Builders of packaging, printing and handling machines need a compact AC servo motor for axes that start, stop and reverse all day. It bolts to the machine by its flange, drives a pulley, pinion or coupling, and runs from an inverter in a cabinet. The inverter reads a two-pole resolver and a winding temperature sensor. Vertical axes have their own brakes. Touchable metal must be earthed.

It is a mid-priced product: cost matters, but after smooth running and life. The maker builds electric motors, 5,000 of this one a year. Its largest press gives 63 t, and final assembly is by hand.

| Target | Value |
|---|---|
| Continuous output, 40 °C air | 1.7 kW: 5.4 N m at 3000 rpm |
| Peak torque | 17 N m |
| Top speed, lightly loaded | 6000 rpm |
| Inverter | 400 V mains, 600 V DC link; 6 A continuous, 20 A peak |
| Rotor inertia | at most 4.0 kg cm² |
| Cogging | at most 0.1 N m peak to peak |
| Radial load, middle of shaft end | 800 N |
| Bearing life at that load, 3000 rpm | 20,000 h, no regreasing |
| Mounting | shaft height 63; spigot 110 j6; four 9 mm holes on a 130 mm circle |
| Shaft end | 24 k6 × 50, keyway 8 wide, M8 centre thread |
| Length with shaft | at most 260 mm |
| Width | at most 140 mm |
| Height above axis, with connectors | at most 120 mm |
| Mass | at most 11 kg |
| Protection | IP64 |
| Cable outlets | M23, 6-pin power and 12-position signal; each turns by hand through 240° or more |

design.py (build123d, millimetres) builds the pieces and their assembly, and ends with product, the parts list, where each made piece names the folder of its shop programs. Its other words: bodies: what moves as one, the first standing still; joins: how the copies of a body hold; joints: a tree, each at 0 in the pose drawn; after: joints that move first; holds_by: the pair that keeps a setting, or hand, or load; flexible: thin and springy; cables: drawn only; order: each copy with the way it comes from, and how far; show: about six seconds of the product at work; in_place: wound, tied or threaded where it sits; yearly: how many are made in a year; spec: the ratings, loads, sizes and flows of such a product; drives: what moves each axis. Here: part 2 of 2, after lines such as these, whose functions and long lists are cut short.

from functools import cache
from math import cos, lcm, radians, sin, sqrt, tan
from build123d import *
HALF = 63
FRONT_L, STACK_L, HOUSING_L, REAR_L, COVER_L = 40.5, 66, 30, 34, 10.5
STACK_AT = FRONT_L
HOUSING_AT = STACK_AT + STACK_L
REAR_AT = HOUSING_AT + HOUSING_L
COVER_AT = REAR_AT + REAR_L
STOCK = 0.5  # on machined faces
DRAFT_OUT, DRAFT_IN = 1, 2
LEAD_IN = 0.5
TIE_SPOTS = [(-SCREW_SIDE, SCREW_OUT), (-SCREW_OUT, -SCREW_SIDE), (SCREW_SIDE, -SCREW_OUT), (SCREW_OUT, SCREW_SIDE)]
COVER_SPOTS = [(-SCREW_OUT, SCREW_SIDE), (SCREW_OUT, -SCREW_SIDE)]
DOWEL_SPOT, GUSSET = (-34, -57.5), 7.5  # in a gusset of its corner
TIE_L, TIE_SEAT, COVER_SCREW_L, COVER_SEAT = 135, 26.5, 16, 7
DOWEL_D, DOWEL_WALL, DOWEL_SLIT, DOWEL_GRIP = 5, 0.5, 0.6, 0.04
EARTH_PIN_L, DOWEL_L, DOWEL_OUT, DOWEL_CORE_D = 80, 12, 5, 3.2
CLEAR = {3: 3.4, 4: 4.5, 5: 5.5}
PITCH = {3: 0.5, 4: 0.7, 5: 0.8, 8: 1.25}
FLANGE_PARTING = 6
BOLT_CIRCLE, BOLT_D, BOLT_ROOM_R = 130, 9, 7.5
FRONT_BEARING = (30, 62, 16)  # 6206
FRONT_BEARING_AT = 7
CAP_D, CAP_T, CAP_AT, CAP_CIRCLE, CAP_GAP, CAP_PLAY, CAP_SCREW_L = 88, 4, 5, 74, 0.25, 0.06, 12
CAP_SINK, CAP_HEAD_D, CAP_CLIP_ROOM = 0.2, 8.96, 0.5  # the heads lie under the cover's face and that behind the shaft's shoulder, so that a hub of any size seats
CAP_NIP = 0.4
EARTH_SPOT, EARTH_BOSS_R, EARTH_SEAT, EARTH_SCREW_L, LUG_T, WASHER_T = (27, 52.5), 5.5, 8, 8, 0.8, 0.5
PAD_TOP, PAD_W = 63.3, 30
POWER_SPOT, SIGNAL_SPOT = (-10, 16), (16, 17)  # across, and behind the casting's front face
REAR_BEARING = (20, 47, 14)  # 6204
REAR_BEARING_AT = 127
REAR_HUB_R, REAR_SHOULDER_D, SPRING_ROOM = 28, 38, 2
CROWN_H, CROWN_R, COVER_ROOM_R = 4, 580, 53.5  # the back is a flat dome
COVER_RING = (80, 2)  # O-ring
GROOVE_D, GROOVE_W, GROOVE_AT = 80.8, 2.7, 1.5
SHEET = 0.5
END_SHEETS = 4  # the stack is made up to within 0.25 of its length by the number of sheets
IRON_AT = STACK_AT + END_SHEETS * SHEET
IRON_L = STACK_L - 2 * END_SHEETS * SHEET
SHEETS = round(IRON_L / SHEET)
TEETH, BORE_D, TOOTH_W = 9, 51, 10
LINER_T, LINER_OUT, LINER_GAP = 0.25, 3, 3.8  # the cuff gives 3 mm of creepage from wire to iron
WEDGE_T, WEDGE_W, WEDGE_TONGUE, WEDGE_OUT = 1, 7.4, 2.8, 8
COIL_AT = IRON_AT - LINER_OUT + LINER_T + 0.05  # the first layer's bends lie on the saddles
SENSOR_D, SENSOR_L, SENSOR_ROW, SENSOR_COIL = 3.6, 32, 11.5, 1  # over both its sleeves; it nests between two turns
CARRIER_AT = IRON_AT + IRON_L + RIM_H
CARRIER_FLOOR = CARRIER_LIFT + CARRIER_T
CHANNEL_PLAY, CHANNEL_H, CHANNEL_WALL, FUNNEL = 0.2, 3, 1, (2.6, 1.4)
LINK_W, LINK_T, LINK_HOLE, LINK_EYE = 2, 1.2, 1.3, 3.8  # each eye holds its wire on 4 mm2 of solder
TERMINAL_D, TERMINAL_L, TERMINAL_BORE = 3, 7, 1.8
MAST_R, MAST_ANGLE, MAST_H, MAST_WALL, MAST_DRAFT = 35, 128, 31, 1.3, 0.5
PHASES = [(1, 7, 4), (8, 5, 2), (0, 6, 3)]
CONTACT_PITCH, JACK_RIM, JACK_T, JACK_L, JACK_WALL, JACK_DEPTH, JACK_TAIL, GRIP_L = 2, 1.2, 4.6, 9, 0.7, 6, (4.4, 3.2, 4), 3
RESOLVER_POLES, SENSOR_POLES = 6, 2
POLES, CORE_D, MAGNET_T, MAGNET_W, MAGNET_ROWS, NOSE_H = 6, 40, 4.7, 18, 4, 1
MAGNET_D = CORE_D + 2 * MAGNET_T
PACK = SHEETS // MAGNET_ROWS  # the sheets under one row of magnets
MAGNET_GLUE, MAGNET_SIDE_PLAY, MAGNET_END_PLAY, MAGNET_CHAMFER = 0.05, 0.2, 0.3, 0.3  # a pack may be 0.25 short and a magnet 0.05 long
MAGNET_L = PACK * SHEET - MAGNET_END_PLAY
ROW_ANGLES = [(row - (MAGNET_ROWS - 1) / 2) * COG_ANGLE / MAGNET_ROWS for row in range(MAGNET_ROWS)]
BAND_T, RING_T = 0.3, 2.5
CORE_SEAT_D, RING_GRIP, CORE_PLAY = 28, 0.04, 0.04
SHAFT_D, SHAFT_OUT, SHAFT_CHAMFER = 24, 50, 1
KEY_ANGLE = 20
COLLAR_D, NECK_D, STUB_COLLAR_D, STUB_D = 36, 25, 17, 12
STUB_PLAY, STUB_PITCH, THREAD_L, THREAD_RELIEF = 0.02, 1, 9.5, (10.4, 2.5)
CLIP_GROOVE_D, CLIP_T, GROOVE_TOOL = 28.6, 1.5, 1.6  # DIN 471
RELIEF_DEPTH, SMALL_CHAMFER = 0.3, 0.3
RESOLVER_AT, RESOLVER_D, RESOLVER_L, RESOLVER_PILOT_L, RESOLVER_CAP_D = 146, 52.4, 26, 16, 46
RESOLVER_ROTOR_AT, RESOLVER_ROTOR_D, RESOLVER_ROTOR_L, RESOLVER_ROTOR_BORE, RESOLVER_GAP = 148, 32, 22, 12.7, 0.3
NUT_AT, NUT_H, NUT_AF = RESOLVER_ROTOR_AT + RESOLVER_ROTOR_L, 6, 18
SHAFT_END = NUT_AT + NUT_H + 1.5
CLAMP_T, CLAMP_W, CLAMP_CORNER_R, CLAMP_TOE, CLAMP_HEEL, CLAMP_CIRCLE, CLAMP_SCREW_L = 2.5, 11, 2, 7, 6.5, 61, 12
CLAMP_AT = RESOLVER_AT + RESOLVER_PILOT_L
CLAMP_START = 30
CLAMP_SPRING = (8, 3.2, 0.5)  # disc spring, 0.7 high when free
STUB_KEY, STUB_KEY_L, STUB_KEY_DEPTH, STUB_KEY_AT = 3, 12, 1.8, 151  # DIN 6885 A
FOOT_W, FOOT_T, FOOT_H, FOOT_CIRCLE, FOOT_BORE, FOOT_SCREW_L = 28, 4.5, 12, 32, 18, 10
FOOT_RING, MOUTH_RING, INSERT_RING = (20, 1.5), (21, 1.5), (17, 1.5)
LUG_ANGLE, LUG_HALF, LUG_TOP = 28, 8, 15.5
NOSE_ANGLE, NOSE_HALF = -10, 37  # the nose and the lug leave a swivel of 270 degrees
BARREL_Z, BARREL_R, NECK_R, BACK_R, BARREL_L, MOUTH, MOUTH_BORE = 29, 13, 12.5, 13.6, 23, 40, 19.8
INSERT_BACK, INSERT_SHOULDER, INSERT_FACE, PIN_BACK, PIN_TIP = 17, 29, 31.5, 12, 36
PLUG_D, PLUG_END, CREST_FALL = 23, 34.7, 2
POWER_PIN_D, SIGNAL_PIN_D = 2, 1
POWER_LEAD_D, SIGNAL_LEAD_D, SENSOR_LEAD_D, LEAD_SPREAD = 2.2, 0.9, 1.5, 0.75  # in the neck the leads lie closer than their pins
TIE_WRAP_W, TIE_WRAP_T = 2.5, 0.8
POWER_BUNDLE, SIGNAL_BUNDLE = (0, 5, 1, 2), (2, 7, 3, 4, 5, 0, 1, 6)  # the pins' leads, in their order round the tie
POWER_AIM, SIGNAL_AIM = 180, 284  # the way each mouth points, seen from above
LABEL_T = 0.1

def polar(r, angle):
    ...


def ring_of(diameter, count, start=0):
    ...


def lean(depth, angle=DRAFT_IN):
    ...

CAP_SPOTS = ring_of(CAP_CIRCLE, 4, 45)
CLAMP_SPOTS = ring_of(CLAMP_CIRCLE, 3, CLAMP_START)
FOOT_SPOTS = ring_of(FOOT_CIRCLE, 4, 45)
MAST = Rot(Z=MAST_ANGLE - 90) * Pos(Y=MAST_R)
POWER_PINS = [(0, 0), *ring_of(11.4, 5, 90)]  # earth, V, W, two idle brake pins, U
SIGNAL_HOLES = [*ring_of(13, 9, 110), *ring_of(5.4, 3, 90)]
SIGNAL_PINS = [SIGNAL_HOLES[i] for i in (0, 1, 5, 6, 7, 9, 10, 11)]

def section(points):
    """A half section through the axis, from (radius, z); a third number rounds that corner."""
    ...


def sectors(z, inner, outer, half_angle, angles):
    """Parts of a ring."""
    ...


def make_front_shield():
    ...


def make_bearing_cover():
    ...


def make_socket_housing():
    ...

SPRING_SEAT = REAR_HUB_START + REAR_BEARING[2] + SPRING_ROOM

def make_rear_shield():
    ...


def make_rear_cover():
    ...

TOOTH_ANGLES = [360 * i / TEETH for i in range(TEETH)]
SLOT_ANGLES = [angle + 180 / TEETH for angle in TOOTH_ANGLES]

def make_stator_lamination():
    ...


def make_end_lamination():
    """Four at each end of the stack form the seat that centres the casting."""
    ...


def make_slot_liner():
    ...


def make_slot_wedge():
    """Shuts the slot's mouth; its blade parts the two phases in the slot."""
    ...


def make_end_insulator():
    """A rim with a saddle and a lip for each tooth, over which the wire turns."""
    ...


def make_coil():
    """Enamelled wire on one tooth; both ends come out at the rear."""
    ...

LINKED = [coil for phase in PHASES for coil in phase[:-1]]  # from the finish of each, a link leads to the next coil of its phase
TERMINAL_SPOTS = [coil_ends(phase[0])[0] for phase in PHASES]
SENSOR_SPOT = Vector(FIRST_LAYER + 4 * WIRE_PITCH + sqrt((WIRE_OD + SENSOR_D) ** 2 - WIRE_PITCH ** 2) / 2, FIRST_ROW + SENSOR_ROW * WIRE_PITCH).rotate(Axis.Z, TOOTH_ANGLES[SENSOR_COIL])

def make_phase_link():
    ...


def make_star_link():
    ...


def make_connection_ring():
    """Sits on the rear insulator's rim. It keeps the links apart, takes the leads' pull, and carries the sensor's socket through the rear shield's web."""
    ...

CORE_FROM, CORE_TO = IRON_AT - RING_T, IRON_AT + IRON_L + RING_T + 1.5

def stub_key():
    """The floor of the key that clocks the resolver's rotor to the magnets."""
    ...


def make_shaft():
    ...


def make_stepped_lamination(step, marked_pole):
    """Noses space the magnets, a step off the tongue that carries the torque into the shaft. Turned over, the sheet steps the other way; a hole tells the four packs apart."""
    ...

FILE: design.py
def make_rotor_lamination():
    return make_stepped_lamination(ROW_ANGLES[2], 1)


def make_outer_rotor_lamination():
    return make_stepped_lamination(ROW_ANGLES[3], 2)


def make_balancing_ring():
    with BuildPart() as ring:
        with BuildSketch():
            Circle(MAGNET_D / 2)
            Circle((CORE_SEAT_D - RING_GRIP) / 2, mode=Mode.SUBTRACT)
        extrude(amount=RING_T)
        chamfer(ring.edges().group_by(Axis.Z)[0].sort_by(SortBy.LENGTH)[0], LEAD_IN)
    return ring.part


def make_rotor_band():
    with BuildPart() as band:
        with BuildSketch():
            Circle(MAGNET_D / 2 + BAND_T)
            Circle(MAGNET_D / 2, mode=Mode.SUBTRACT)
        extrude(amount=IRON_L + 2 * RING_T)
    return band.part


def make_resolver_clamp():
    """The toe presses on the resolver, the heel lies on a rest of the casting, and the screw pulls between them with 500 N, through a disc spring."""
    with BuildPart() as clamp:
        with BuildSketch():
            with Locations(((CLAMP_HEEL - CLAMP_TOE) / 2, 0)):
                RectangleRounded(CLAMP_TOE + CLAMP_HEEL, CLAMP_W, CLAMP_CORNER_R)
        extrude(amount=CLAMP_T)
        Hole(CLEAR[3] / 2)
    return clamp.part


# Labels of plain film

def make_label(width, height):
    with BuildPart() as label:
        with BuildSketch():
            RectangleRounded(width, height, 1.5)
        extrude(amount=LABEL_T)
    return label.part


def make_rating_label():
    return make_label(35, 50)


def make_type_label():
    return make_label(43, 26)


def make_warning_label():
    with BuildPart() as label:
        with BuildSketch() as outline:
            RegularPolygon(18.5, 3, rotation=180)
            fillet(outline.vertices(), 2)
        extrude(amount=LABEL_T)
    return label.part


def make_test_label():
    with BuildPart() as label:
        with BuildSketch():
            Circle(10)
        extrude(amount=LABEL_T)
    return label.part


# Bought pieces

def make_cap_screw(d, length):
    """ISO 4762."""
    head, key = {3: (5.5, 2.5), 4: (7, 3), 5: (8.5, 4)}[d]
    with BuildPart() as screw:
        revolve(section([(0, -length), (0.38 * d, -length), (d / 2, 0.12 * d - length), (d / 2, 0), (head / 2, 0), (head / 2, 0.9 * d), (0.45 * head, d), (0, d)]))
        with BuildSketch(Plane.XY.offset(d)):
            RegularPolygon(key / 2, 6, major_radius=False)
        extrude(amount=-0.55 * d, mode=Mode.SUBTRACT)
    return screw.part


def make_sunk_screw():
    """ISO 10642 M4."""
    d, key = 4, 2.5
    with BuildPart() as screw:
        revolve(section([(0, -CAP_SCREW_L), (0.4 * d, -CAP_SCREW_L), (d / 2, 0.1 * d - CAP_SCREW_L), (d / 2, (d - CAP_HEAD_D) / 2), (CAP_HEAD_D / 2, 0), (0, 0)]))
        with BuildSketch():
            RegularPolygon(key / 2, 6, major_radius=False)
        extrude(amount=-1.5, mode=Mode.SUBTRACT)
    return screw.part


def make_spring_pin(length):
    """As it sits; free, it is 5.3 across."""
    r = (DOWEL_D + DOWEL_GRIP) / 2
    with BuildPart() as pin:
        revolve(section([(r - DOWEL_WALL, 0), (r - 0.3, 0), (r, 1), (r, length - 1), (r - 0.3, length), (r - DOWEL_WALL, length)]))
        Box(DOWEL_SLIT, DOWEL_D, length, align=(Align.CENTER, Align.MIN, Align.MIN), mode=Mode.SUBTRACT)
    return pin.part


def make_resolver_key():
    with BuildPart() as key:
        extrude(stub_key(), STUB_KEY, dir=(0, 1, 0))
    return key.part


def make_clamp_spring():
    """Pressed flat. Settling and heat take 0.01 of its 0.2 of travel, and leave 440 N."""
    outside, bore, thickness = CLAMP_SPRING
    with BuildPart() as spring:
        Cylinder(outside / 2, thickness, align=(Align.CENTER, Align.CENTER, Align.MIN))
        Hole(bore / 2)
    return spring.part


def make_nut():
    with BuildPart() as nut:
        with BuildSketch():
            RegularPolygon(NUT_AF / 2, 6, major_radius=False)
        extrude(amount=NUT_H)
        revolve(section([(STUB_D / 2, 0), (NUT_AF / 2, 0), (NUT_AF / 2 + 2, 1.5), (NUT_AF / 2 + 2, NUT_H - 1.5), (NUT_AF / 2, NUT_H), (STUB_D / 2, NUT_H)]), mode=Mode.INTERSECT)
    return nut.part


def make_o_ring(bore, cord):
    with BuildPart() as ring:
        Torus((bore + cord) / 2, cord / 2)
    return ring.part


def balls(bore, outside, width, play=0):
    """The room that a bearing's balls sweep."""
    with BuildSketch(Plane.XZ) as sketch:
        with Locations(((bore + outside) / 4, width / 2)):
            Circle(0.15 * (outside - bore) + play)
    return sketch.sketch


def make_inner_ring(bore, outside, width):
    land = (bore + 0.32 * (outside - bore)) / 2
    with BuildPart() as ring:
        revolve(section([(bore / 2 + 0.6, 0), (land, 0), (land, width), (bore / 2 + 0.6, width), (bore / 2, width - 0.6), (bore / 2, 0.6)]))
        revolve(balls(bore, outside, width, 0.03), mode=Mode.SUBTRACT)
    return ring.part


def make_outer_ring(bore, outside, width):
    """With balls, cage and both seals or shields."""
    gap, land, r = (bore + 0.34 * (outside - bore)) / 2, (bore + 0.74 * (outside - bore)) / 2, outside / 2
    with BuildPart() as ring:
        revolve(section([(gap, 0.4), (land, 0.4), (land, 0), (r - 0.6, 0), (r, 0.6), (r, width - 0.6), (r - 0.6, width), (land, width), (land, width - 0.4), (gap, width - 0.4)]))
        revolve(balls(bore, outside, width))
    return ring.part


def make_circlip():
    with BuildPart() as clip:
        with BuildSketch():
            with Locations((0, -0.8)):
                Circle(CLIP_GROOVE_D / 2 + 2.7)
            with Locations((-3, 16.8), (3, 16.8)):
                Circle(2.5)
                Circle(1, mode=Mode.SUBTRACT)
            Circle(CLIP_GROOVE_D / 2, mode=Mode.SUBTRACT)
            Rectangle(1.6, 25, align=(Align.CENTER, Align.MIN), mode=Mode.SUBTRACT)
        extrude(amount=CLIP_T)
    return clip.part


def make_wave_spring():
    """Four waves, 3.8 high when free; it presses the loose bearing's outer ring to the front with about 130 N."""
    strip, height = 0.46, SPRING_ROOM + 0.2
    rims = [Edge.make_spline([(*polar(r, a), (height - strip) * (1 + cos(radians(4 * a))) / 2) for a in range(0, 360, 9)], periodic=True) for r in (19.4, 23.2)]
    with BuildPart() as spring:
        add(Solid.extrude(Face.make_surface_from_curves(*rims), (0, 0, strip)))
    return spring.part


def make_magnet():
    with BuildPart() as magnet:
        with BuildSketch():
            Rectangle(MAGNET_W, MAGNET_D, align=(Align.CENTER, Align.MIN))
            Circle(MAGNET_D / 2, mode=Mode.INTERSECT)
            Circle(CORE_D / 2 + MAGNET_GLUE, mode=Mode.SUBTRACT)
        extrude(amount=MAGNET_L)
        chamfer(magnet.edges().filter_by(Axis.Z).group_by(Axis.Y)[0], MAGNET_CHAMFER)
    return magnet.part


def make_resolver_stator():
    r, cap, bore = RESOLVER_D / 2, RESOLVER_CAP_D / 2, RESOLVER_ROTOR_D / 2 + RESOLVER_GAP
    with BuildPart() as stator:
        revolve(section([(bore + 1.5, 0), (r - LEAD_IN, 0), (r, LEAD_IN), (r, RESOLVER_PILOT_L), (cap, RESOLVER_PILOT_L), (cap, RESOLVER_L - 1), (cap - 1, RESOLVER_L), (bore + 1.5, RESOLVER_L),
                         (bore + 1.5, 23), (bore, 23), (bore, 17), (bore + 1.5, 17), (bore + 1.5, 13), (bore, 13), (bore, 5), (bore + 1.5, 5)]))
    return stator.part


def make_resolver_rotor():
    """Wound pack in front, rotary transformer behind; the keyway marks its zero."""
    r, hub = RESOLVER_ROTOR_D / 2, RESOLVER_ROTOR_BORE / 2
    with BuildPart() as rotor:
        revolve(section([(hub + 0.3, 0), (r - 2.5, 0), (r - 1.5, 3), (r, 3), (r, 11), (r - 1.5, 11), (r - 2.5, 15), (r, 15), (r, 21), (NUT_AF / 2 + 1, 21), (NUT_AF / 2 + 1, RESOLVER_ROTOR_L), (hub, RESOLVER_ROTOR_L), (hub, 0.3)]))
        Box(STUB_KEY + STUB_PLAY, hub + STUB_KEY - STUB_KEY_DEPTH + 0.2, RESOLVER_ROTOR_L, align=(Align.CENTER, Align.MIN, Align.MIN), mode=Mode.SUBTRACT)
    return rotor.part


def plug_outline(z, poles, play):
    """A rib on one side of the middle keys it."""
    width = poles * CONTACT_PITCH + 2 * (JACK_RIM - JACK_WALL)
    with BuildSketch(Plane.XY.offset(z)) as sketch:
        Rectangle(width - play, JACK_T - 2 * JACK_WALL - play)
        with Locations((CONTACT_PITCH / 2, 0)):
            Rectangle(1 - play, (JACK_T - play) / 2, align=(Align.CENTER, Align.MIN))
    return sketch.sketch


def make_lead_socket(poles, tail=False):
    """Its contacts and latch are left undrawn"""
    with BuildPart() as socket:
        Box(poles * CONTACT_PITCH + 2 * JACK_RIM, JACK_T, JACK_L, align=(Align.CENTER, Align.CENTER, Align.MIN))
        extrude(plug_outline(JACK_L, poles, 0), -JACK_DEPTH, mode=Mode.SUBTRACT)
        if tail:
            Box(*JACK_TAIL, align=(Align.CENTER, Align.CENTER, Align.MAX))
    return socket.part


def make_lead_plug(poles):
    with BuildPart() as plug:
        Box(poles * CONTACT_PITCH + 2 * JACK_RIM, JACK_T, GRIP_L, align=(Align.CENTER, Align.CENTER, Align.MIN))
        extrude(plug_outline(0, poles, 0.08), 0.3 - JACK_DEPTH)
        chamfer(plug.edges().group_by(Axis.Z)[0], SMALL_CHAMFER)
    return plug.part


def make_lead_terminal():
    """A coil's start enters from below, the lead from above."""
    with BuildPart() as terminal:
        revolve(section([(LINK_HOLE / 2, 0), (TERMINAL_D / 2 - SMALL_CHAMFER, 0), (TERMINAL_D / 2, SMALL_CHAMFER), (TERMINAL_D / 2, TERMINAL_L), (TERMINAL_BORE / 2, TERMINAL_L), (TERMINAL_BORE / 2, CHANNEL_H), (LINK_HOLE / 2, CHANNEL_H)]))
    return terminal.part


def make_sensor():
    """Two sleeves, each good for 4 kV, cover it from the slot to behind the connection ring, and its leads have two layers too: protective separation to IEC 61800-5-1."""
    with BuildPart() as sensor:
        Cylinder(SENSOR_D / 2, SENSOR_L, align=(Align.CENTER, Align.CENTER, Align.MIN))
        fillet(sensor.edges().sort_by(Axis.Z)[0], 1)
    return sensor.part


def make_earth_lug():
    """Ring lug to DIN 46234; its barrel lies along X."""
    with BuildPart() as lug:
        with BuildSketch():
            Circle(4)
            Rectangle(11, 3.4, align=(Align.MIN, Align.CENTER))
            Circle(4.3 / 2, mode=Mode.SUBTRACT)
        extrude(amount=LUG_T)
        with BuildSketch(Plane.YZ.offset(6)):
            with Locations((0, 2.1)):
                Circle(2)
                Circle(1.2, mode=Mode.SUBTRACT)
        extrude(amount=5)
    return lug.part


def make_earth_washer():
    """Spring washer to DIN 137, pressed flat."""
    with BuildPart() as washer:
        Cylinder(9 / 2, WASHER_T, align=(Align.CENTER, Align.CENTER, Align.MIN))
        Hole(4.3 / 2)
    return washer.part


def bundle_r(bundle, lead_d):
    """The circle on which leads lie that touch each other."""
    return lead_d / 2 / sin(radians(180 / len(bundle)))


def make_cable_tie(bundle, lead_d):
    """Bundles a socket's leads under its swivel, so that they twist as one and spare their joints."""
    r = bundle_r(bundle, lead_d) + lead_d / 2
    with BuildPart() as tie:
        with BuildSketch():
            Circle(r + TIE_WRAP_T)
            with Locations((r - 0.2, 0)):
                Rectangle(2.4, 3.5, align=(Align.MIN, Align.CENTER))
            Circle(r, mode=Mode.SUBTRACT)
        extrude(amount=-TIE_WRAP_W)
    return tie.part


def swivel(play):
    """The elbow's journal in the foot; its friction ring, seal and latch are left undrawn"""
    r = FOOT_BORE / 2 + 1.5 + play
    return section([(0, 5 - play), (r, 5 - play), (r, FOOT_H), (0, FOOT_H)])


def make_socket_foot():
    with BuildPart() as foot:
        revolve(section([(0, 0), (FOOT_W, 0), (FOOT_W, FOOT_T), (16, FOOT_T), (13.9, 9.2), (13.8, FOOT_H - 1.3), (13, FOOT_H), (0, FOOT_H)]))
        extrude(sectors(FOOT_T, NECK_R + 0.2, 15.5, LUG_HALF, [LUG_ANGLE]), LUG_TOP - FOOT_T)
        with BuildSketch():
            RectangleRounded(FOOT_W, FOOT_W, 1.5)
        extrude(amount=LUG_TOP, mode=Mode.INTERSECT)
        with Locations(*[(*spot, LUG_TOP) for spot in FOOT_SPOTS]):
            CounterBoreHole(3.2 / 2, 2.95, LUG_TOP - FOOT_T)
        Hole(FOOT_BORE / 2)
        revolve(swivel(0.04), mode=Mode.SUBTRACT)
        revolve(section([(9.9, 0), (11.9, 0), (11.9, 1.2), (9.9, 1.2)]), mode=Mode.SUBTRACT)
    return foot.part


BARREL = Plane((0, 0, BARREL_Z), x_dir=(0, 1, 0), z_dir=(1, 0, 0))  # the mouth points along X


def make_socket_elbow():
    with BuildPart() as elbow:
        with BuildSketch(BARREL.offset(-BACK_R - 1)):
            Circle(BARREL_R)
            Polygon((-9.5, 8.5), (9.5, 8.5), (4.5, BARREL_R + 0.5), (-4.5, BARREL_R + 0.5), align=None)
            for angle in (-4, 14, 32):
                with Locations(polar(BARREL_R + 2, angle), polar(BARREL_R + 2, 180 - angle)):
                    Circle(2.45, mode=Mode.SUBTRACT)
        extrude(amount=BACK_R + 1 + BARREL_L)
        split(bisect_by=Plane((BARREL_L, 0, BARREL_Z + BARREL_R + 0.5)).rotated((0, -CREST_FALL, 0)), keep=Keep.BOTTOM)
        with BuildSketch():
            Circle(BACK_R)
            Rectangle(2 * MOUTH, 2 * MOUTH, align=(Align.MIN, Align.CENTER))
        extrude(amount=2 * BARREL_Z, mode=Mode.INTERSECT)
        with BuildSketch(Plane.XY.offset(FOOT_H)):
            Circle(NECK_R)
        extrude(amount=BARREL_Z - FOOT_H - 1.5)
        extrude(sectors(FOOT_H + 0.3, NECK_R - 1, BACK_R - 0.2, NOSE_HALF, [NOSE_ANGLE]), 8)
        revolve(swivel(0))
        # Flutes for the screwdriver, and the latch's window
        with BuildSketch(Plane.XY.offset(LUG_TOP + 0.5)):
            with Locations((10.3, BARREL_R - 0.2), (10.3, 0.2 - BARREL_R)):
                Circle(2.4)
        extrude(amount=BARREL_Z, mode=Mode.SUBTRACT)
        with Locations((BARREL_L - 4, 0, BARREL_Z + BARREL_R + 0.5)):
            Box(2.5, 4, 2, mode=Mode.SUBTRACT)
        # The slanting joint of the elbow's two halves
        with BuildPart(mode=Mode.SUBTRACT):
            with Locations(Pos(2.7, 0, BARREL_Z - 1.5) * Rot(Y=-45)):
                Box(19, 2 * BACK_R, 0.35, align=(Align.MAX, Align.CENTER, Align.CENTER))
            Cylinder(NECK_R - 0.4, 2 * BARREL_Z, mode=Mode.SUBTRACT)
        # Collar, O-ring seat, thread and plain end
        with BuildSketch(BARREL.offset(BARREL_L + 0.4)):
            Circle(BARREL_R - 0.3)
            Polygon((-9.2, 8.3), (9.2, 8.3), (4.3, BARREL_R + 0.2), (-4.3, BARREL_R + 0.2), align=None)
        extrude(amount=1.1)
        revolve(BARREL * section([(0, BARREL_L), (12, BARREL_L), (12, 24.5), (10.5, 24.5), (10.5, 26.5), (PLUG_D / 2, 26.5), (PLUG_D / 2, PLUG_END - 0.5), (10.9, PLUG_END), (10.9, MOUTH - 0.3), (10.6, MOUTH), (0, MOUTH)]), Axis(BARREL.origin, BARREL.z_dir))
        # The leads' way, and the insert's seat
        revolve(BARREL * section([(0, -6), (6, -6), (FOOT_BORE / 2 - 0.5, -3.5), (FOOT_BORE / 2 - 0.5, INSERT_BACK), (FOOT_BORE / 2, INSERT_BACK), (FOOT_BORE / 2, INSERT_SHOULDER),
                                  (MOUTH_BORE / 2, INSERT_SHOULDER), (MOUTH_BORE / 2, MOUTH), (0, MOUTH)]), Axis(BARREL.origin, BARREL.z_dir), mode=Mode.SUBTRACT)
        Cylinder(FOOT_BORE / 2, BARREL_Z + 1, align=(Align.CENTER, Align.CENTER, Align.MIN), mode=Mode.SUBTRACT)
        with Locations((MOUTH, 0, BARREL_Z + MOUTH_BORE / 2)):
            Box(8, 2, 1.2, mode=Mode.SUBTRACT)
    return elbow.part


def make_insert(holes, pin_d, shroud):
    with BuildPart() as insert:
        rim = [(MOUTH_BORE / 2, INSERT_SHOULDER), (MOUTH_BORE / 2, MOUTH - 0.5), (8.7, MOUTH - 0.5), (8.7, INSERT_SHOULDER)] if shroud else [(8.6, INSERT_SHOULDER), (8.6, INSERT_FACE)]
        revolve(section([(0, INSERT_BACK), (FOOT_BORE / 2, INSERT_BACK), (FOOT_BORE / 2, INSERT_SHOULDER), *rim, (0, rim[-1][1])]))
        with Locations(*[(*hole, INSERT_FACE) for hole in holes]):
            Hole(pin_d / 2 + 0.3)
    return insert.part


def make_pin(d):
    with BuildPart() as pin:
        revolve(section([(0, PIN_BACK), (d / 2 + 0.28, PIN_BACK), (d / 2 + 0.28, INSERT_SHOULDER), (d / 2, INSERT_SHOULDER), (d / 2, PIN_TIP - d / 2), (d / 5, PIN_TIP), (0, PIN_TIP)]))
    return pin.part


# Places

MOTOR = Plane((0, 0, HALF), x_dir=(0, 1, 0), z_dir=(1, 0, 0)).location
FLIP = Rot(0, 180, 0)
POWER_FOOT = Pos(HOUSING_AT + POWER_SPOT[1], POWER_SPOT[0], HALF + PAD_TOP)
SIGNAL_FOOT = Pos(REAR_AT + SIGNAL_SPOT[1], SIGNAL_SPOT[0], HALF + PAD_TOP)
POWER_MOUTH = POWER_FOOT * Rot(Z=POWER_AIM) * BARREL.location
SIGNAL_MOUTH = SIGNAL_FOOT * Rot(Z=SIGNAL_AIM) * BARREL.location
LINK_AT = CARRIER_AT + CARRIER_FLOOR
SENSOR_END = LINK_AT + CHANNEL_H + 1
SENSOR_JACK = MOTOR * Pos(Z=LINK_AT + MAST_H) * MAST
RESOLVER_JACK = MOTOR * Pos(0, (RESOLVER_CAP_D + JACK_T) / 2, CLAMP_AT)
LUG_AIM = 180


def at(station, spot=(0, 0), turn=0):
    return MOTOR * Pos(*spot, station) * Rot(Z=turn)


def on_rotor(station, turn=0):
    return at(station, turn=KEY_ANGLE + turn)


def in_pack(row, sheet):
    """The sheets of the two front packs lie turned over."""
    station = IRON_AT + (row * PACK + sheet) * SHEET
    return on_rotor(station) if ROW_ANGLES[row] > 0 else on_rotor(station + SHEET) * FLIP


def on_pole(pole, row):
    return on_rotor(IRON_AT + row * PACK * SHEET + MAGNET_END_PLAY / 2, 360 * pole / POLES + ROW_ANGLES[row])


def on_flat(turn, station, across, parting=None):
    """On one of the body's four flats (0 is the top, 90 the near side), which leans in from a casting's parting line."""
    slope = 0 if parting is None else DRAFT_OUT if station > parting else -DRAFT_OUT
    drop = 0 if parting is None else lean(station - parting, slope)
    return Pos(station, 0, HALF) * Rot(X=turn) * Pos(0, across, HALF - drop) * Rot(Y=slope)


if __name__ == "__main__":
    stator_lamination, end_lamination = make_stator_lamination(), make_end_lamination()
    rotor_lamination, outer_lamination = make_rotor_lamination(), make_outer_rotor_lamination()
    liner, wedge, insulator, coil = make_slot_liner(), make_slot_wedge(), make_end_insulator(), make_coil()
    phase_link, terminal = make_phase_link(), make_lead_terminal()
    ring, magnet, clamp, clamp_spring, warning = make_balancing_ring(), make_magnet(), make_resolver_clamp(), make_clamp_spring(), make_warning_label()
    tie_screw, cover_screw, cap_screw = make_cap_screw(5, TIE_L), make_cap_screw(5, COVER_SCREW_L), make_sunk_screw()
    clamp_screw, foot_screw = make_cap_screw(3, CLAMP_SCREW_L), make_cap_screw(3, FOOT_SCREW_L)
    foot, elbow, power_pin, signal_pin = make_socket_foot(), make_socket_elbow(), make_pin(POWER_PIN_D), make_pin(SIGNAL_PIN_D)
    foot_ring, mouth_ring = make_o_ring(*FOOT_RING), make_o_ring(*MOUTH_RING)
    assembly = Compound(children=[
        at(0) * make_front_shield(),  # Front shield-1
        at(CAP_AT - CAP_NIP) * make_bearing_cover(),  # Bearing cover-1
        at(HOUSING_AT) * make_socket_housing(),  # Socket housing-1
        at(REAR_AT) * make_rear_shield(),  # Rear shield-1
        at(COVER_AT) * make_rear_cover(),  # Rear cover-1
        *[at(start + i * SHEET) * end_lamination for start in (STACK_AT, IRON_AT + IRON_L) for i in range(END_SHEETS)],  # End lamination
        *[at(IRON_AT + i * SHEET) * stator_lamination for i in range(SHEETS)],  # Stator lamination
        *[at(IRON_AT - LINER_OUT, turn=a) * liner for a in SLOT_ANGLES],  # Slot liner
        *[at(IRON_AT - WEDGE_OUT, turn=a) * wedge for a in SLOT_ANGLES],  # Slot wedge
        at(IRON_AT) * FLIP * insulator,  # End insulator-1
        at(IRON_AT + IRON_L) * insulator,  # End insulator-2
        *[at(COIL_AT, turn=a) * coil for a in TOOTH_ANGLES],  # Coil
        at(CARRIER_AT) * make_connection_ring(),  # Connection ring-1
        *[at(LINK_AT, turn=TOOTH_ANGLES[i]) * phase_link for i in LINKED],  # Phase link
        at(LINK_AT) * make_star_link(),  # Star link-1
        *[at(LINK_AT) * Pos(spot) * terminal for spot in TERMINAL_SPOTS],  # Lead terminal
        at(SENSOR_END - SENSOR_L) * Pos(SENSOR_SPOT) * make_sensor(),  # Temperature sensor-1
        SENSOR_JACK * make_lead_socket(SENSOR_POLES, tail=True),  # Sensor socket-1
        SENSOR_JACK * Pos(Z=JACK_L) * make_lead_plug(SENSOR_POLES),  # Sensor plug-1
        on_rotor(0) * make_shaft(),  # Shaft-1
        *[in_pack(row, i) * rotor_lamination for row in (1, 2) for i in range(PACK)],  # Rotor lamination
        *[in_pack(row, i) * outer_lamination for row in (0, 3) for i in range(PACK)],  # Outer rotor lamination
        *[on_rotor(station) * ring for station in (CORE_FROM, IRON_AT + IRON_L)],  # Balancing ring
        *[on_pole(pole, row) * magnet for pole in range(POLES) for row in range(MAGNET_ROWS)],  # Magnet
        on_rotor(CORE_FROM) * make_rotor_band(),  # Rotor band-1
        at(FRONT_BEARING_AT) * make_inner_ring(*FRONT_BEARING),  # Front bearing inner ring-1
        at(FRONT_BEARING_AT) * make_outer_ring(*FRONT_BEARING),  # Front bearing outer ring-1
        at(REAR_BEARING_AT) * make_inner_ring(*REAR_BEARING),  # Rear bearing inner ring-1
        at(REAR_BEARING_AT) * make_outer_ring(*REAR_BEARING),  # Rear bearing outer ring-1
        on_rotor(FRONT_BEARING_AT - CLIP_T) * make_circlip(),  # Circlip-1
        at(REAR_AT + SPRING_SEAT) * FLIP * make_wave_spring(),  # Wave spring-1
        at(RESOLVER_AT) * make_resolver_stator(),  # Resolver stator-1
        RESOLVER_JACK * make_lead_socket(RESOLVER_POLES),  # Resolver socket-1
        RESOLVER_JACK * Pos(Z=JACK_L) * make_lead_plug(RESOLVER_POLES),  # Resolver plug-1
        on_rotor(0) * make_resolver_key(),  # Resolver key-1
        on_rotor(RESOLVER_ROTOR_AT) * make_resolver_rotor(),  # Resolver rotor-1
        on_rotor(NUT_AT) * make_nut(),  # Resolver nut-1
        *[at(CLAMP_AT, spot, CLAMP_START + 120 * i) * clamp for i, spot in enumerate(CLAMP_SPOTS)],  # Resolver clamp
        *[at(CLAMP_AT + CLAMP_T, spot) * clamp_spring for spot in CLAMP_SPOTS],  # Clamp spring
        *[at(CLAMP_AT + CLAMP_T + CLAMP_SPRING[2], spot) * clamp_screw for spot in CLAMP_SPOTS],  # Clamp screw
        *[at(REAR_AT + TIE_SEAT, spot) * tie_screw for spot in TIE_SPOTS],  # Tie screw
        *[at(COVER_AT + COVER_SEAT, spot) * cover_screw for spot in COVER_SPOTS],  # Cover screw
        *[at(CAP_AT - CAP_NIP - CAP_T + CAP_SINK, spot) * FLIP * cap_screw for spot in CAP_SPOTS],  # Bearing cover screw
        at(STACK_AT + (STACK_L - EARTH_PIN_L) / 2, DOWEL_SPOT) * make_spring_pin(EARTH_PIN_L),  # Earthing pin-1
        at(REAR_AT + DOWEL_OUT - DOWEL_L, DOWEL_SPOT) * make_spring_pin(DOWEL_L),  # Dowel-1
        at(HOUSING_AT + EARTH_SEAT, EARTH_SPOT, LUG_AIM) * make_earth_lug(),  # Earth lug-1
        at(HOUSING_AT + EARTH_SEAT + LUG_T, EARTH_SPOT) * make_earth_washer(),  # Earth washer-1
        at(HOUSING_AT + EARTH_SEAT + LUG_T + WASHER_T, EARTH_SPOT) * make_cap_screw(4, EARTH_SCREW_L),  # Earth screw-1
        at(COVER_AT - GROOVE_AT - GROOVE_W / 2) * make_o_ring(GROOVE_D, COVER_RING[1]),  # Cover O-ring-1
        POWER_FOOT * foot,  # Power socket foot-1
        POWER_FOOT * Rot(Z=POWER_AIM) * elbow,  # Power socket elbow-1
        POWER_MOUTH * make_insert(POWER_PINS, POWER_PIN_D, True),  # Power insert-1
        *[POWER_MOUTH * Pos(*spot) * power_pin for spot in POWER_PINS],  # Power pin
        SIGNAL_FOOT * Rot(Z=180) * foot,  # Signal socket foot-1
        SIGNAL_FOOT * Rot(Z=SIGNAL_AIM) * elbow,  # Signal socket elbow-1
        SIGNAL_MOUTH * make_insert(SIGNAL_HOLES, SIGNAL_PIN_D, False),  # Signal insert-1

        *[SIGNAL_MOUTH * Pos(*spot) * signal_pin for spot in SIGNAL_PINS],  # Signal pin
        SIGNAL_MOUTH * Pos(Z=INSERT_SHOULDER + 0.75) * make_o_ring(*INSERT_RING),  # Insert seal-1
        POWER_FOOT * Pos(Z=-0.5) * make_cable_tie(POWER_BUNDLE, POWER_LEAD_D),  # Power cable tie-1
        SIGNAL_FOOT * Pos(Z=-0.5) * make_cable_tie(SIGNAL_BUNDLE, SIGNAL_LEAD_D),  # Signal cable tie-1
        *[place * Pos(Z=25.5) * mouth_ring for place in (POWER_MOUTH, SIGNAL_MOUTH)],  # Plug O-ring
        *[place * Pos(Z=0.6) * foot_ring for place in (POWER_FOOT, SIGNAL_FOOT)],  # Foot O-ring
        *[place * Pos(*spot, FOOT_T) * foot_screw for place in (POWER_FOOT, SIGNAL_FOOT) for spot in FOOT_SPOTS],  # Foot screw
        on_flat(0, 64.5, 0) * make_rating_label(),  # Rating label-1
        on_flat(270, 68.5, 21) * make_type_label(),  # Type label-1
        on_flat(0, 18.5, -2, FLANGE_PARTING) * make_test_label(),  # Test label-1
        *[on_flat(turn, 125.5, across, REAR_AT + STOCK) * warning for turn, across in ((90, -4), (270, -2), (0, 20.5))],  # Warning label
    ])


def copies(name, count):
    return [f"{name}-{i + 1}" for i in range(count)]


def point(place, x=0, y=0, z=0):
    return [round(v, 2) for v in (place * Pos(x, y, z)).position]


def way(place, x, y, z):
    return [round(v, 3) for v in ((place * Pos(x, y, z)).position - place.position).normalized()]


def stop(body, place, spot, heading):
    """A point of a lead, with its direction."""
    return [body, point(place, *spot), way(place, *heading)]


def put(names, source, travel):
    return {"put": names if isinstance(names, list) else [names], "from": source, "travel": travel}


FROM_FRONT, FROM_REAR, FROM_ABOVE = [-1, 0, 0], [1, 0, 0], [0, 0, 1]
STACK = [*copies("End lamination", END_SHEETS), *copies("Stator lamination", SHEETS), *copies("End lamination", 2 * END_SHEETS)[END_SHEETS:]]
CORE = [*copies("Outer rotor lamination", PACK), *copies("Rotor lamination", 2 * PACK), *copies("Outer rotor lamination", 2 * PACK)[PACK:]]
MAGNETS = copies("Magnet", POLES * MAGNET_ROWS)
LINERS, WEDGES, COILS = (copies(name, TEETH) for name in ("Slot liner", "Slot wedge", "Coil"))
LINKS, TERMINALS = copies("Phase link", len(LINKED)), copies("Lead terminal", len(PHASES))
POWER_ELBOW = ["Power socket elbow-1", "Power insert-1", *copies("Power pin", len(POWER_PINS))]
SIGNAL_ELBOW = ["Signal socket elbow-1", "Signal insert-1", "Insert seal-1", *copies("Signal pin", len(SIGNAL_PINS))]
POWER_SOCKET = "angled rotatable connector M23, 6 pins, 630 V 30 A"
SIGNAL_SOCKET = "angled rotatable connector M23, 12 positions, 150 V 8 A"
RESOLVER = "brushless resolver, size 21, two poles, 7 V 10 kHz, with keyway and keyed 6-pole plug"
SENSOR_CONNECTOR = "keyed wire-to-wire connector, 2 poles, 2 mm pitch, 250 V 3 A, for 150 C"
BEARING_GREASE = "polyurea grease for 160 C"
BEARING_6206 = f"ball bearing 6206-2RS C3 30 x 62 x 16, FKM seals, {BEARING_GREASE}"  # its lips close the shaft
BEARING_6204 = f"ball bearing 6204-2Z C3 20 x 47 x 14, {BEARING_GREASE}"  # shut in on both sides, so it has shields that don't rub
VARNISHED, IRON = "#a9ad86 paint", "#96916f paint"
FLAKED = "#77796f paint"  # zinc flake
SWIVEL = 180 - LUG_HALF - NOSE_HALF  # to each side of the middle
SWIVEL_MIDDLE = LUG_ANGLE + 180 - NOSE_ANGLE  # where the nose faces away from the lug
NEAR_TIER, FAR_TIER = 134, 138  # the stations at which the phase leads loop


def inside(r, angle, station):
    return Vector(point(MOTOR, *polar(r, angle), station))


def on_motor(x, y, station):
    return Vector(point(MOTOR, x, y, station))


def laid(corners, d):
    """A lead's points from corner to corner, with a bend of three diameters' radius at each."""
    ways = [(b - a).normalized() for a, b in zip(corners, corners[1:])]
    stops = [(corners[0], ways[0])]
    for corner, before, after in zip(corners[1:], ways, ways[1:]):
        leg = lean(3 * d, before.get_angle(after) / 2)
        stops += [(corner - before * leg, before), (corner + after * leg, after)]
    stops.append((corners[-1], ways[-1]))
    stops = [here for here, last in zip(stops, [None, *stops]) if last is None or (here[0] - last[0]).length > 0.5]
    return [["frame", [round(v, 2) for v in spot], [round(v, 3) for v in heading]] for spot, heading in stops]


def up_to_pin(body, foot, aim, pin):
    """From the tie up through a socket's foot, and round the elbow to the back of a pin."""
    elbow, spot = foot * Rot(Z=aim), (-LEAD_SPREAD * pin[1], LEAD_SPREAD * pin[0])
    return [stop(body, elbow, (*spot, FOOT_H + 3 + pin[1] / 2), (0, 0, 1)), stop(body, elbow * BARREL.location, (*pin, PIN_BACK), (0, 0, 1))]


def into_tie(foot, aim, bundle, lead_d, pin):
    """The last corner of a pin's lead under the socket, and its place in the tie."""
    tied = ring_of(2 * bundle_r(bundle, lead_d), len(bundle))[bundle.index(pin)]
    return [Vector(point(foot * Rot(Z=aim), *tied, z)) for z in (-10.3, -3)]


def power_lead(colour, corners, pin):
    first = laid([*corners, *into_tie(POWER_FOOT, POWER_AIM, POWER_BUNDLE, POWER_LEAD_D, pin)], POWER_LEAD_D)
    return {"d": POWER_LEAD_D, "finish": f"{colour} plastic", "through": [*first, *up_to_pin("power elbow", POWER_FOOT, POWER_AIM, POWER_PINS[pin])]}


def signal_lead(colour, corners, pin):
    first = laid([*corners, *into_tie(SIGNAL_FOOT, SIGNAL_AIM, SIGNAL_BUNDLE, SIGNAL_LEAD_D, pin)], SIGNAL_LEAD_D)
    return {"d": SIGNAL_LEAD_D, "finish": f"{colour} plastic", "through": [*first, *up_to_pin("signal elbow", SIGNAL_FOOT, SIGNAL_AIM, SIGNAL_PINS[pin])]}


def from_terminal(phase, loop, across):
    """Out of a terminal, through a loop of (radius, angle, station), and up behind the connection ring to the socket's hole."""
    x, y, _ = TERMINAL_SPOTS[phase]
    return [on_motor(x, y, LINK_AT + TERMINAL_L), on_motor(x, y, NEAR_TIER), *[inside(*corner) for corner in loop], on_motor(POWER_SPOT[0] + across, 53, FAR_TIER)]


def from_plug(jack, poles, i, loop, station):
    """Out of a plug's back, round a loop that lets it be drawn, forward between hub and cup, and up through the cup's wall."""
    x, top = (i - (poles - 1) / 2) * CONTACT_PITCH, JACK_L + GRIP_L
    start, out, over = (Vector(point(jack, *spot)) for spot in ((x, 0, top), (x, 0, top + loop[2]), (x + loop[0], loop[1], top + loop[2])))
    return [start, out, over, Vector(station, over.Y, over.Z), on_motor(SIGNAL_SPOT[0], 33, station), on_motor(SIGNAL_SPOT[0], 44, station)]


def sensor_lead(colour, i):
    """From the sensor's sleeve into the mast, and along it to the socket."""
    side, out = i - 0.5, -MAST_H + CHANNEL_H + 8.5
    x, y, _ = SENSOR_SPOT + Vector(polar(side * SENSOR_LEAD_D, MAST_ANGLE))
    in_mast = [Vector(point(SENSOR_JACK, side * CONTACT_PITCH, *spot)) for spot in ((8.5, out + side * CONTACT_PITCH), (0.5, out + 5), (0.5, -JACK_TAIL[2]))]
    return {"d": SENSOR_LEAD_D, "finish": f"{colour} plastic", "through": laid([on_motor(x, y, SENSOR_END), on_motor(x, y, SENSOR_END + 4.5), *in_mast], SENSOR_LEAD_D)}


product = {
    "name": "AC servo motor 1.7 kW",
    "yearly": 5000,
    "pieces": {
        "Front shield": {"folder": "front_shield", "material": "aluminium A380", "finish": VARNISHED},
        "Bearing cover": {"folder": "bearing_cover", "material": "aluminium A380"},
        "Socket housing": {"folder": "socket_housing", "material": "aluminium A380", "finish": VARNISHED},
        "Rear shield": {"folder": "rear_shield", "material": "aluminium A380", "finish": "aluminium"},
        "Rear cover": {"folder": "rear_cover", "material": "aluminium A380", "finish": "aluminium"},
        "End lamination": {"folder": "end_lamination", "material": "electrical steel M400-50A", "finish": IRON},
        "Stator lamination": {"folder": "stator_lamination", "material": "electrical steel M400-50A", "finish": IRON},
        "Rotor lamination": {"folder": "rotor_lamination", "material": "electrical steel M400-50A", "finish": "steel"},
        "Outer rotor lamination": {"folder": "outer_rotor_lamination", "material": "electrical steel M400-50A", "finish": "steel"},
        "Slot liner": {"folder": "slot_liner", "material": "PET", "finish": "white plastic"},
        "Slot wedge": {"folder": "slot_wedge", "material": "PPSU", "finish": "#d9c9a0 plastic"},
        "End insulator": {"folder": "end_insulator", "material": "PPS-GF40", "finish": "#e6dcc0 plastic"},
        "Connection ring": {"folder": "connection_ring", "material": "PPS-GF40", "finish": "#e6dcc0 plastic"},
        "Phase link": {"folder": "phase_link", "material": "copper", "finish": "tin"},
        "Star link": {"folder": "star_link", "material": "copper", "finish": "tin"},
        # Soft enamelled wire of class 200, which the resin makes stiff after winding
        "Coil": {"folder": "coil", "material": "copper", "flexible": True},
        "Shaft": {"folder": "shaft", "material": "steel C45", "finish": "steel",
                  "threads": [{"male": True, "d": STUB_D, "pitch": STUB_PITCH, "from": [0, 0, SHAFT_END], "to": [0, 0, SHAFT_END - THREAD_L]}]},
        "Balancing ring": {"folder": "balancing_ring", "material": "brass C260"},
        "Rotor band": {"folder": "rotor_band", "material": "fabric", "finish": "#d6b94a plastic"},
        "Resolver clamp": {"folder": "resolver_clamp", "material": "structural steel S355", "finish": "zinc steel"},
        "Rating label": {"folder": "rating_label", "material": "PET", "finish": "#d9d23a plastic"},
        "Type label": {"folder": "type_label", "material": "PET", "finish": "#a59c66 plastic"},
        "Test label": {"folder": "test_label", "material": "PET", "finish": "#f2706a plastic"},
        "Warning label": {"folder": "warning_label", "material": "PET", "finish": "#e0a010 plastic"},
        "Magnet": {"bought": f"arc magnet NdFeB N45UH, magnetised parallel, R{MAGNET_D / 2:g} x R{CORE_D / 2 + MAGNET_GLUE:g} x {MAGNET_W} x {MAGNET_L:g} +-0.05", "material": "steel", "finish": "nickel", "grams": 9.8},
        # Each outer ring is drawn in one with its balls, cage and seals or shields
        "Front bearing inner ring": {"bought": BEARING_6206, "material": "steel", "grams": 60},
        "Front bearing outer ring": {"bought": BEARING_6206, "material": "steel", "grams": 140},
        "Rear bearing inner ring": {"bought": BEARING_6204, "material": "steel", "grams": 32},
        "Rear bearing outer ring": {"bought": BEARING_6204, "material": "steel", "grams": 75},
        "Circlip": {"bought": "circlip DIN 471 30 x 1.5", "material": "spring steel", "finish": "blackened steel", "grams": 3.3, "flexible": True},
        "Wave spring": {"bought": "wave spring washer for a 47 mm bearing, 38.8 x 46.4 x 0.46, 130 N at 2 mm", "material": "spring steel", "finish": "blackened steel", "grams": 1.9, "flexible": True},
        "Resolver stator": {"bought": RESOLVER, "material": "steel", "grams": 170},
        "Resolver rotor": {"bought": RESOLVER, "material": "steel", "finish": "copper", "grams": 80},
        "Resolver socket": {"bought": RESOLVER, "material": "PA6", "finish": "white plastic", "grams": 0.6},
        "Resolver plug": {"bought": RESOLVER, "material": "PA6", "finish": "white plastic", "grams": 0.6},
        "Resolver key": {"bought": f"parallel key DIN 6885 A {STUB_KEY} x {STUB_KEY} x {STUB_KEY_L}", "material": "steel", "grams": 0.8},
        "Clamp spring": {"bought": "disc spring washer {} x {} x {}, 460 N when flat".format(*CLAMP_SPRING), "material": "spring steel", "finish": "blackened steel", "grams": 0.17},
        "Resolver nut": {"bought": f"ISO4035 M{STUB_D}x{STUB_PITCH}"},
        "Temperature sensor": {"bought": "temperature sensor KTY84-130, 2 mA, in two sleeves with double-insulated leads (reinforced insulation)", "finish": "white plastic", "grams": 1},
        "Sensor socket": {"bought": SENSOR_CONNECTOR, "material": "PA6", "finish": "white plastic", "grams": 0.3},
        "Sensor plug": {"bought": SENSOR_CONNECTOR, "material": "PA6", "finish": "white plastic", "grams": 0.3},
        "Lead terminal": {"bought": "solder cup terminal for 1.5 mm2", "material": "brass", "finish": "tin", "grams": 0.3},
        "Earth lug": {"bought": "ring terminal DIN 46234 4-2.5", "material": "copper", "finish": "tin", "grams": 0.7},
        **{name: {"bought": f"cable tie {TIE_WRAP_W} x 100, for 150 C", "material": "PA6", "finish": "white plastic", "grams": 0.1} for name in ("Power cable tie", "Signal cable tie")},
        # Every screw but the earth screw goes in with thread locker
        "Tie screw": {"bought": f"tie screw M5 x {TIE_L}, hexagon socket, grade 8.8", "material": "steel", "finish": FLAKED, "grams": 22,
                      "threads": [{"male": True, "d": 5, "pitch": PITCH[5], "from": [0, 0, -TIE_L], "to": [0, 0, 25 - TIE_L]}]},
        "Cover screw": {"bought": f"ISO4762 M5x{COVER_SCREW_L}", "finish": FLAKED},
        "Bearing cover screw": {"bought": f"ISO10642 M4x{CAP_SCREW_L}"},
        "Earth screw": {"bought": f"ISO4762 M4x{EARTH_SCREW_L}"},
        "Earth washer": {"bought": "DIN137 M4"},
        "Clamp screw": {"bought": f"ISO4762 M3x{CLAMP_SCREW_L}"},
        "Foot screw": {"bought": f"ISO4762 M3x{FOOT_SCREW_L}", "finish": "zinc steel"},
        "Earthing pin": {"bought": f"slotted spring pin ISO 13337 {DOWEL_D} x {EARTH_PIN_L}, zinc plated", "material": "spring steel", "finish": "zinc steel", "grams": 4.3},
        "Dowel": {"bought": f"slotted spring pin ISO 13337 {DOWEL_D} x {DOWEL_L}, zinc plated", "material": "spring steel", "finish": "zinc steel", "grams": 0.6},
        "Cover O-ring": {"bought": "ORING {}x{}".format(*COVER_RING), "material": "rubber FKM"},
        "Foot O-ring": {"bought": "ORING {}x{}".format(*FOOT_RING), "material": "rubber FKM"},
        "Plug O-ring": {"bought": "ORING {}x{}".format(*MOUTH_RING), "material": "rubber FKM"},
        "Insert seal": {"bought": SIGNAL_SOCKET, "material": "rubber FKM", "finish": "#3f6b3a rubber", "grams": 0.2},
        "Power socket foot": {"bought": POWER_SOCKET, "material": "zinc", "finish": "nickel", "grams": 26},
        "Power socket elbow": {"bought": POWER_SOCKET, "material": "zinc", "finish": "nickel", "grams": 80},
        "Power insert": {"bought": POWER_SOCKET, "material": "PA6", "finish": "#7a2a20 plastic", "grams": 4},
        "Power pin": {"bought": POWER_SOCKET, "material": "brass", "finish": "gold", "grams": 1},
        "Signal socket foot": {"bought": SIGNAL_SOCKET, "material": "zinc", "finish": "nickel", "grams": 26},
        "Signal socket elbow": {"bought": SIGNAL_SOCKET, "material": "zinc", "finish": "nickel", "grams": 80},
        "Signal insert": {"bought": SIGNAL_SOCKET, "material": "PA6", "finish": "#7a2a20 plastic", "grams": 4},
        "Signal pin": {"bought": SIGNAL_SOCKET, "material": "brass", "finish": "gold", "grams": 0.3},
    },
    "bodies": {
        "frame": ["Front shield-1"],
        "rotor": ["Shaft-1", *CORE, *MAGNETS, *copies("Balancing ring", 2), "Rotor band-1", "Front bearing inner ring-1", "Rear bearing inner ring-1", "Circlip-1", "Resolver key-1", "Resolver rotor-1", "Resolver nut-1"],
        "power elbow": [*POWER_ELBOW, "Plug O-ring-1"],
        "signal elbow": [*SIGNAL_ELBOW, "Plug O-ring-2"],
    },
    "joins": [
        # The sheets' own varnish, baked under pressure
        *[[a, b, "glue"] for stack in (STACK, CORE) for a, b in zip(stack, stack[1:])],
        # The impregnating resin, which also seals both ends of the stack
        ["Front shield-1", STACK[0], "glue"],
        ["Socket housing-1", STACK[-1], "glue"],
        *[[name, "Stator lamination-1", "glue"] for name in LINERS],
        *[[a, b, "glue"] for a, b in zip(WEDGES, LINERS)],
        ["End insulator-1", "Stator lamination-1", "glue"],
        ["End insulator-2", f"Stator lamination-{SHEETS}", "glue"],
        *[[name, "End insulator-1", "glue"] for name in COILS],
        ["Temperature sensor-1", COILS[SENSOR_COIL], "glue"],
        *[[name, "Connection ring-1", "glue"] for name in ("End insulator-2", *LINKS, "Star link-1", *TERMINALS)],
        # Soldered from the rear, one point after another, with an iron; the ring's PPS bears 260 C
        *[[name, COILS[i], "solder"] for name, first in zip(LINKS, LINKED) for i in (first, first - len(PHASES))],
        *[["Star link-1", COILS[phase[-1]], "solder"] for phase in PHASES],
        *[[name, COILS[phase[0]], "solder"] for name, phase in zip(TERMINALS, PHASES)],
        # Flange sealant: the tie screws hold this joint, and it can be opened
        ["Rear shield-1", "Socket housing-1", "glue"],
        # Retaining compound takes up the core's play on its seat and tongue, and locks the rings and the nut
        ["Shaft-1", CORE[SHEETS // 2], "glue"],
        ["Balancing ring-1", CORE[0], "glue"],
        ["Balancing ring-2", CORE[-1], "glue"],
        ["Resolver nut-1", "Shaft-1", "glue"],
        # Epoxy
        ["Sensor socket-1", "Connection ring-1", "glue"],
        *[[name, CORE[i % MAGNET_ROWS * PACK + PACK // 2], "glue"] for i, name in enumerate(MAGNETS)],
        *[["Rotor band-1", name, "glue"] for name in (*MAGNETS, "Balancing ring-1", "Balancing ring-2")],
        # Press fits
        *[[name, "Shaft-1", "press"] for name in ("Balancing ring-1", "Balancing ring-2", "Front bearing inner ring-1", "Rear bearing inner ring-1")],
        ["Resolver key-1", "Shaft-1", "press"],
        # Protective earth: the long pin springs against the bare punched edge of every sheet and into both castings, and the short one bonds the rear shield
        *[["Earthing pin-1", name, "press"] for name in ("Front shield-1", *STACK, "Socket housing-1")],
        *[["Dowel-1", name, "press"] for name in ("Socket housing-1", "Rear shield-1")],
        # The labels' own adhesive
        ["Rating label-1", "Stator lamination-40", "glue"],
        ["Type label-1", "Stator lamination-40", "glue"],
        ["Test label-1", "Front shield-1", "glue"],
        *[[name, "Socket housing-1", "glue"] for name in copies("Warning label", 3)],
    ],
    "joints": [
        {"name": "shaft", "type": "hinge", "on": "frame", "moves": "rotor", "at": point(MOTOR, z=FRONT_BEARING_AT + FRONT_BEARING[2] / 2), "axis": [1, 0, 0]},
        {"name": "power swivel", "type": "hinge", "on": "frame", "moves": "power elbow", "at": point(POWER_FOOT, z=FOOT_H), "axis": [0, 0, 1],
         "range": [SWIVEL_MIDDLE - POWER_AIM - SWIVEL, SWIVEL_MIDDLE - POWER_AIM + SWIVEL], "after": {"signal swivel": 90}, "holds_by": ["Power socket elbow-1", "Power socket foot-1"]},
        {"name": "signal swivel", "type": "hinge", "on": "frame", "moves": "signal elbow", "at": point(SIGNAL_FOOT, z=FOOT_H), "axis": [0, 0, 1],
         "range": [SWIVEL_MIDDLE + 180 - SIGNAL_AIM - SWIVEL, SWIVEL_MIDDLE + 180 - SIGNAL_AIM + SWIVEL], "holds_by": ["Signal socket elbow-1", "Signal socket foot-1"]},
    ],
    # With the magnets at 100 C and their rows stepped, 183 turns a phase give 64 V per 1000 rpm: 5.6 N m in the gap at 5.3 A, 17 N m at 17.5 A. The speed is the rated 3000 rpm; lightly loaded it reaches 6000.
    "drives": [{"joint": "shaft", "by": ["Coil-1", "Magnet-1"], "rated": 5.4, "peak": 17, "speed": 18000, "brake": False}],
    # Supply and signals come from an inverter in a cabinet of its own, which holds the stop circuit; the leads end at the sockets.
    # Power socket, from the 600 V link, 5.3 A rated and 17.5 A peak: U, V and W by 1.5 mm2 leads to the connection ring, whose links join three coils each, in star; earth to its own screw.
    # Each phase lead's loop has the 40 mm that bring its end out of the socket's mouth, to be crimped.
    # Signal socket: resolver excitation 7 V 10 kHz 50 mA (R1, R2), cosine (S1, S3) and sine (S2, S4) to the resolver's plug; 2 mA to the temperature sensor's plug. There is no brake and no fan.
    "cables": [
        power_lead("black", from_terminal(0, [(32, 160, NEAR_TIER), (49.5, 172, FAR_TIER), (49.5, 138, FAR_TIER)], -2.5), 5),
        power_lead("blue", from_terminal(1, [(47, 37, NEAR_TIER), (32, 34, NEAR_TIER), (32, 70, FAR_TIER), (33, 108, FAR_TIER)], 0), 1),
        power_lead("red", from_terminal(2, [(50, 68, NEAR_TIER), (35.5, 66, NEAR_TIER), (35.5, 102, FAR_TIER)], 2.5), 2),
        power_lead("#7fb52a", [Vector(point(at(HOUSING_AT + EARTH_SEAT, EARTH_SPOT, LUG_AIM), x, 0, 2.1)) for x in (8, 18)], 0),
        *[signal_lead(colour, from_plug(RESOLVER_JACK, RESOLVER_POLES, i, (0, 7.7, 3.5), 151 + 1.1 * i), i) for i, colour in enumerate(("red", "black", "yellow", "blue", "white", "grey"))],
        *[signal_lead(colour, from_plug(SENSOR_JACK, SENSOR_POLES, i, (11 - 4 * i, -1.5, 4.7 - 1.2 * i), 149.9 - 1.1 * i), RESOLVER_POLES + i) for i, colour in enumerate(("green", "brown"))],
        *[sensor_lead(colour, i) for i, colour in enumerate(("green", "brown"))],
    ],
    "order": [
        put("Front shield-1", FROM_ABOVE, 10),
        {"group": "stator", "steps": [
            *[put(name, FROM_REAR, 2) for name in STACK],
            put("Earthing pin-1", FROM_REAR, 80),
            put(LINERS, FROM_REAR, 75),
            put("End insulator-1", FROM_FRONT, 10),
            put("End insulator-2", FROM_REAR, 10),
            {"put": COILS, "in_place": "wound"},
            put(WEDGES, FROM_REAR, 95),
            put("Connection ring-1", FROM_REAR, 12),
            put([*LINKS, "Star link-1", *TERMINALS], FROM_REAR, 35),
            put("Temperature sensor-1", FROM_REAR, 62),
            put("Sensor socket-1", FROM_REAR, 8),
        ]},
        put("@stator", FROM_REAR, 20),
        {"group": "housing", "steps": [put("Socket housing-1", FROM_REAR, 10), put("Dowel-1", FROM_REAR, 15)]},
        # The three phase leads go out through the pad's hole; then all is dipped, flange down, until the resin covers the connection ring
        put("@housing", FROM_REAR, 60),
        # The leads are drawn out through the socket, crimped to its pins and tied, and their loops laid back from the open rear
        {"put": ["Power cable tie-1"], "in_place": "tied"},
        put("Foot O-ring-1", FROM_ABOVE, 10),
        # Each socket comes with its elbow on its foot, and is swivelled to uncover one screw after another
        put("Power socket foot-1", FROM_ABOVE, 10),
        put(copies("Foot screw", 4), FROM_ABOVE, 25),
        put(POWER_ELBOW, FROM_ABOVE, 15),
        put("Earth lug-1", FROM_REAR, 25),
        {"group": "earth screw", "steps": [put("Earth screw-1", FROM_REAR, 10), put("Earth washer-1", FROM_FRONT, 12)]},
        put("@earth screw", FROM_REAR, 30),
        # No lead is threaded: the sensor's socket passes through the window in the web
        put("Rear shield-1", FROM_REAR, 40),
        put(copies("Tie screw", 4), FROM_REAR, 155),
        # The signal socket comes wired and tied, and both its plugs pass through the pad's hole
        {"put": ["Signal cable tie-1"], "in_place": "tied"},
        put("Foot O-ring-2", FROM_ABOVE, 10),
        put("Signal socket foot-1", FROM_ABOVE, 10),
        put(copies("Foot screw", 8)[4:], FROM_ABOVE, 25),
        put(SIGNAL_ELBOW, FROM_ABOVE, 45),
        put("Wave spring-1", FROM_FRONT, 150),
        {"group": "rotor", "steps": [
            put("Shaft-1", FROM_REAR, 10),
            *[put(name, FROM_REAR, 140) for name in ("Balancing ring-1", *CORE)],
            *[put(name, way(on_pole(*divmod(i, MAGNET_ROWS)), 0, 1, 0), 10) for i, name in enumerate(MAGNETS)],
            put("Balancing ring-2", FROM_REAR, 80),
            {"put": ["Rotor band-1"], "in_place": "wound"},
            put("Resolver key-1", way(on_rotor(0), 0, 1, 0), 10),
            put(["Front bearing inner ring-1", "Front bearing outer ring-1"], FROM_FRONT, 75),
            put("Circlip-1", FROM_FRONT, 60),
            put(["Rear bearing inner ring-1", "Rear bearing outer ring-1"], FROM_REAR, 55),
        ]},
        put("@rotor", FROM_FRONT, 185),
        put("Bearing cover-1", FROM_FRONT, 60),
        put(copies("Bearing cover screw", 4), FROM_FRONT, 20),
        put("Resolver rotor-1", FROM_REAR, 35),
        put("Resolver nut-1", FROM_REAR, 12),
        put(["Resolver stator-1", "Resolver socket-1"], FROM_REAR, 35),
        put(["Resolver plug-1", "Sensor plug-1"], FROM_REAR, 20),
        put(copies("Resolver clamp", 3), FROM_REAR, 22),
        # The key brings the resolver near its zero. Direct current from U to V holds the shaft, the stator is turned the last
        # 5 degrees at most until its sine is nought and its cosine positive, and only then are the screws tightened.
        *[step for i in (1, 2, 3) for step in ({"group": f"clamp screw {i}", "steps": [put(f"Clamp screw-{i}", FROM_REAR, 10), put(f"Clamp spring-{i}", FROM_FRONT, 14)]}, put(f"@clamp screw {i}", FROM_REAR, 28))],
        put("Plug O-ring-1", way(POWER_MOUTH, 0, 0, 1), 18),
        put("Plug O-ring-2", way(SIGNAL_MOUTH, 0, 0, 1), 18),
        {"group": "cover", "steps": [put("Rear cover-1", FROM_REAR, 10), put("Cover O-ring-1", FROM_FRONT, 10)]},
        put("@cover", FROM_REAR, 15),
        put(copies("Cover screw", 2), FROM_REAR, 25),
        put(["Rating label-1", "Test label-1", "Warning label-3"], FROM_ABOVE, 5),
        put("Warning label-1", [0, -1, 0], 5),
        put(["Warning label-2", "Type label-1"], [0, 1, 0], 5),
    ],
    "show": [
        {"move": {"shaft": 1080}, "seconds": 2, "steady": True},
        {"move": {"shaft": 900}, "seconds": 0.8},
        {"move": {"shaft": 990}, "seconds": 0.6},
        {"move": {"shaft": 0, "signal swivel": 75, "power swivel": 90}, "seconds": 1.6},
        {"move": {"shaft": 360, "signal swivel": 0, "power swivel": 0}, "seconds": 1.4},
    ],
    "spec": {
        "size": [SHAFT_OUT + COVER_AT + COVER_L + CROWN_H, 2 * HALF, None],
        "grams": 10000,  # an estimate
        "volts": 400,
        "watts": 1700,
        "ip": 64,
        "mates": [["Front shield-1", f"PCD {BOLT_CIRCLE}"], ["Shaft-1", "M8"]],
        "loads": [{"on": "Shaft-1", "newtons": 800, "way": [0, 0, -1], "at": point(MOTOR, z=-SHAFT_OUT / 2)}, {"joint": "shaft", "newton_metres": 17}],
    },
}
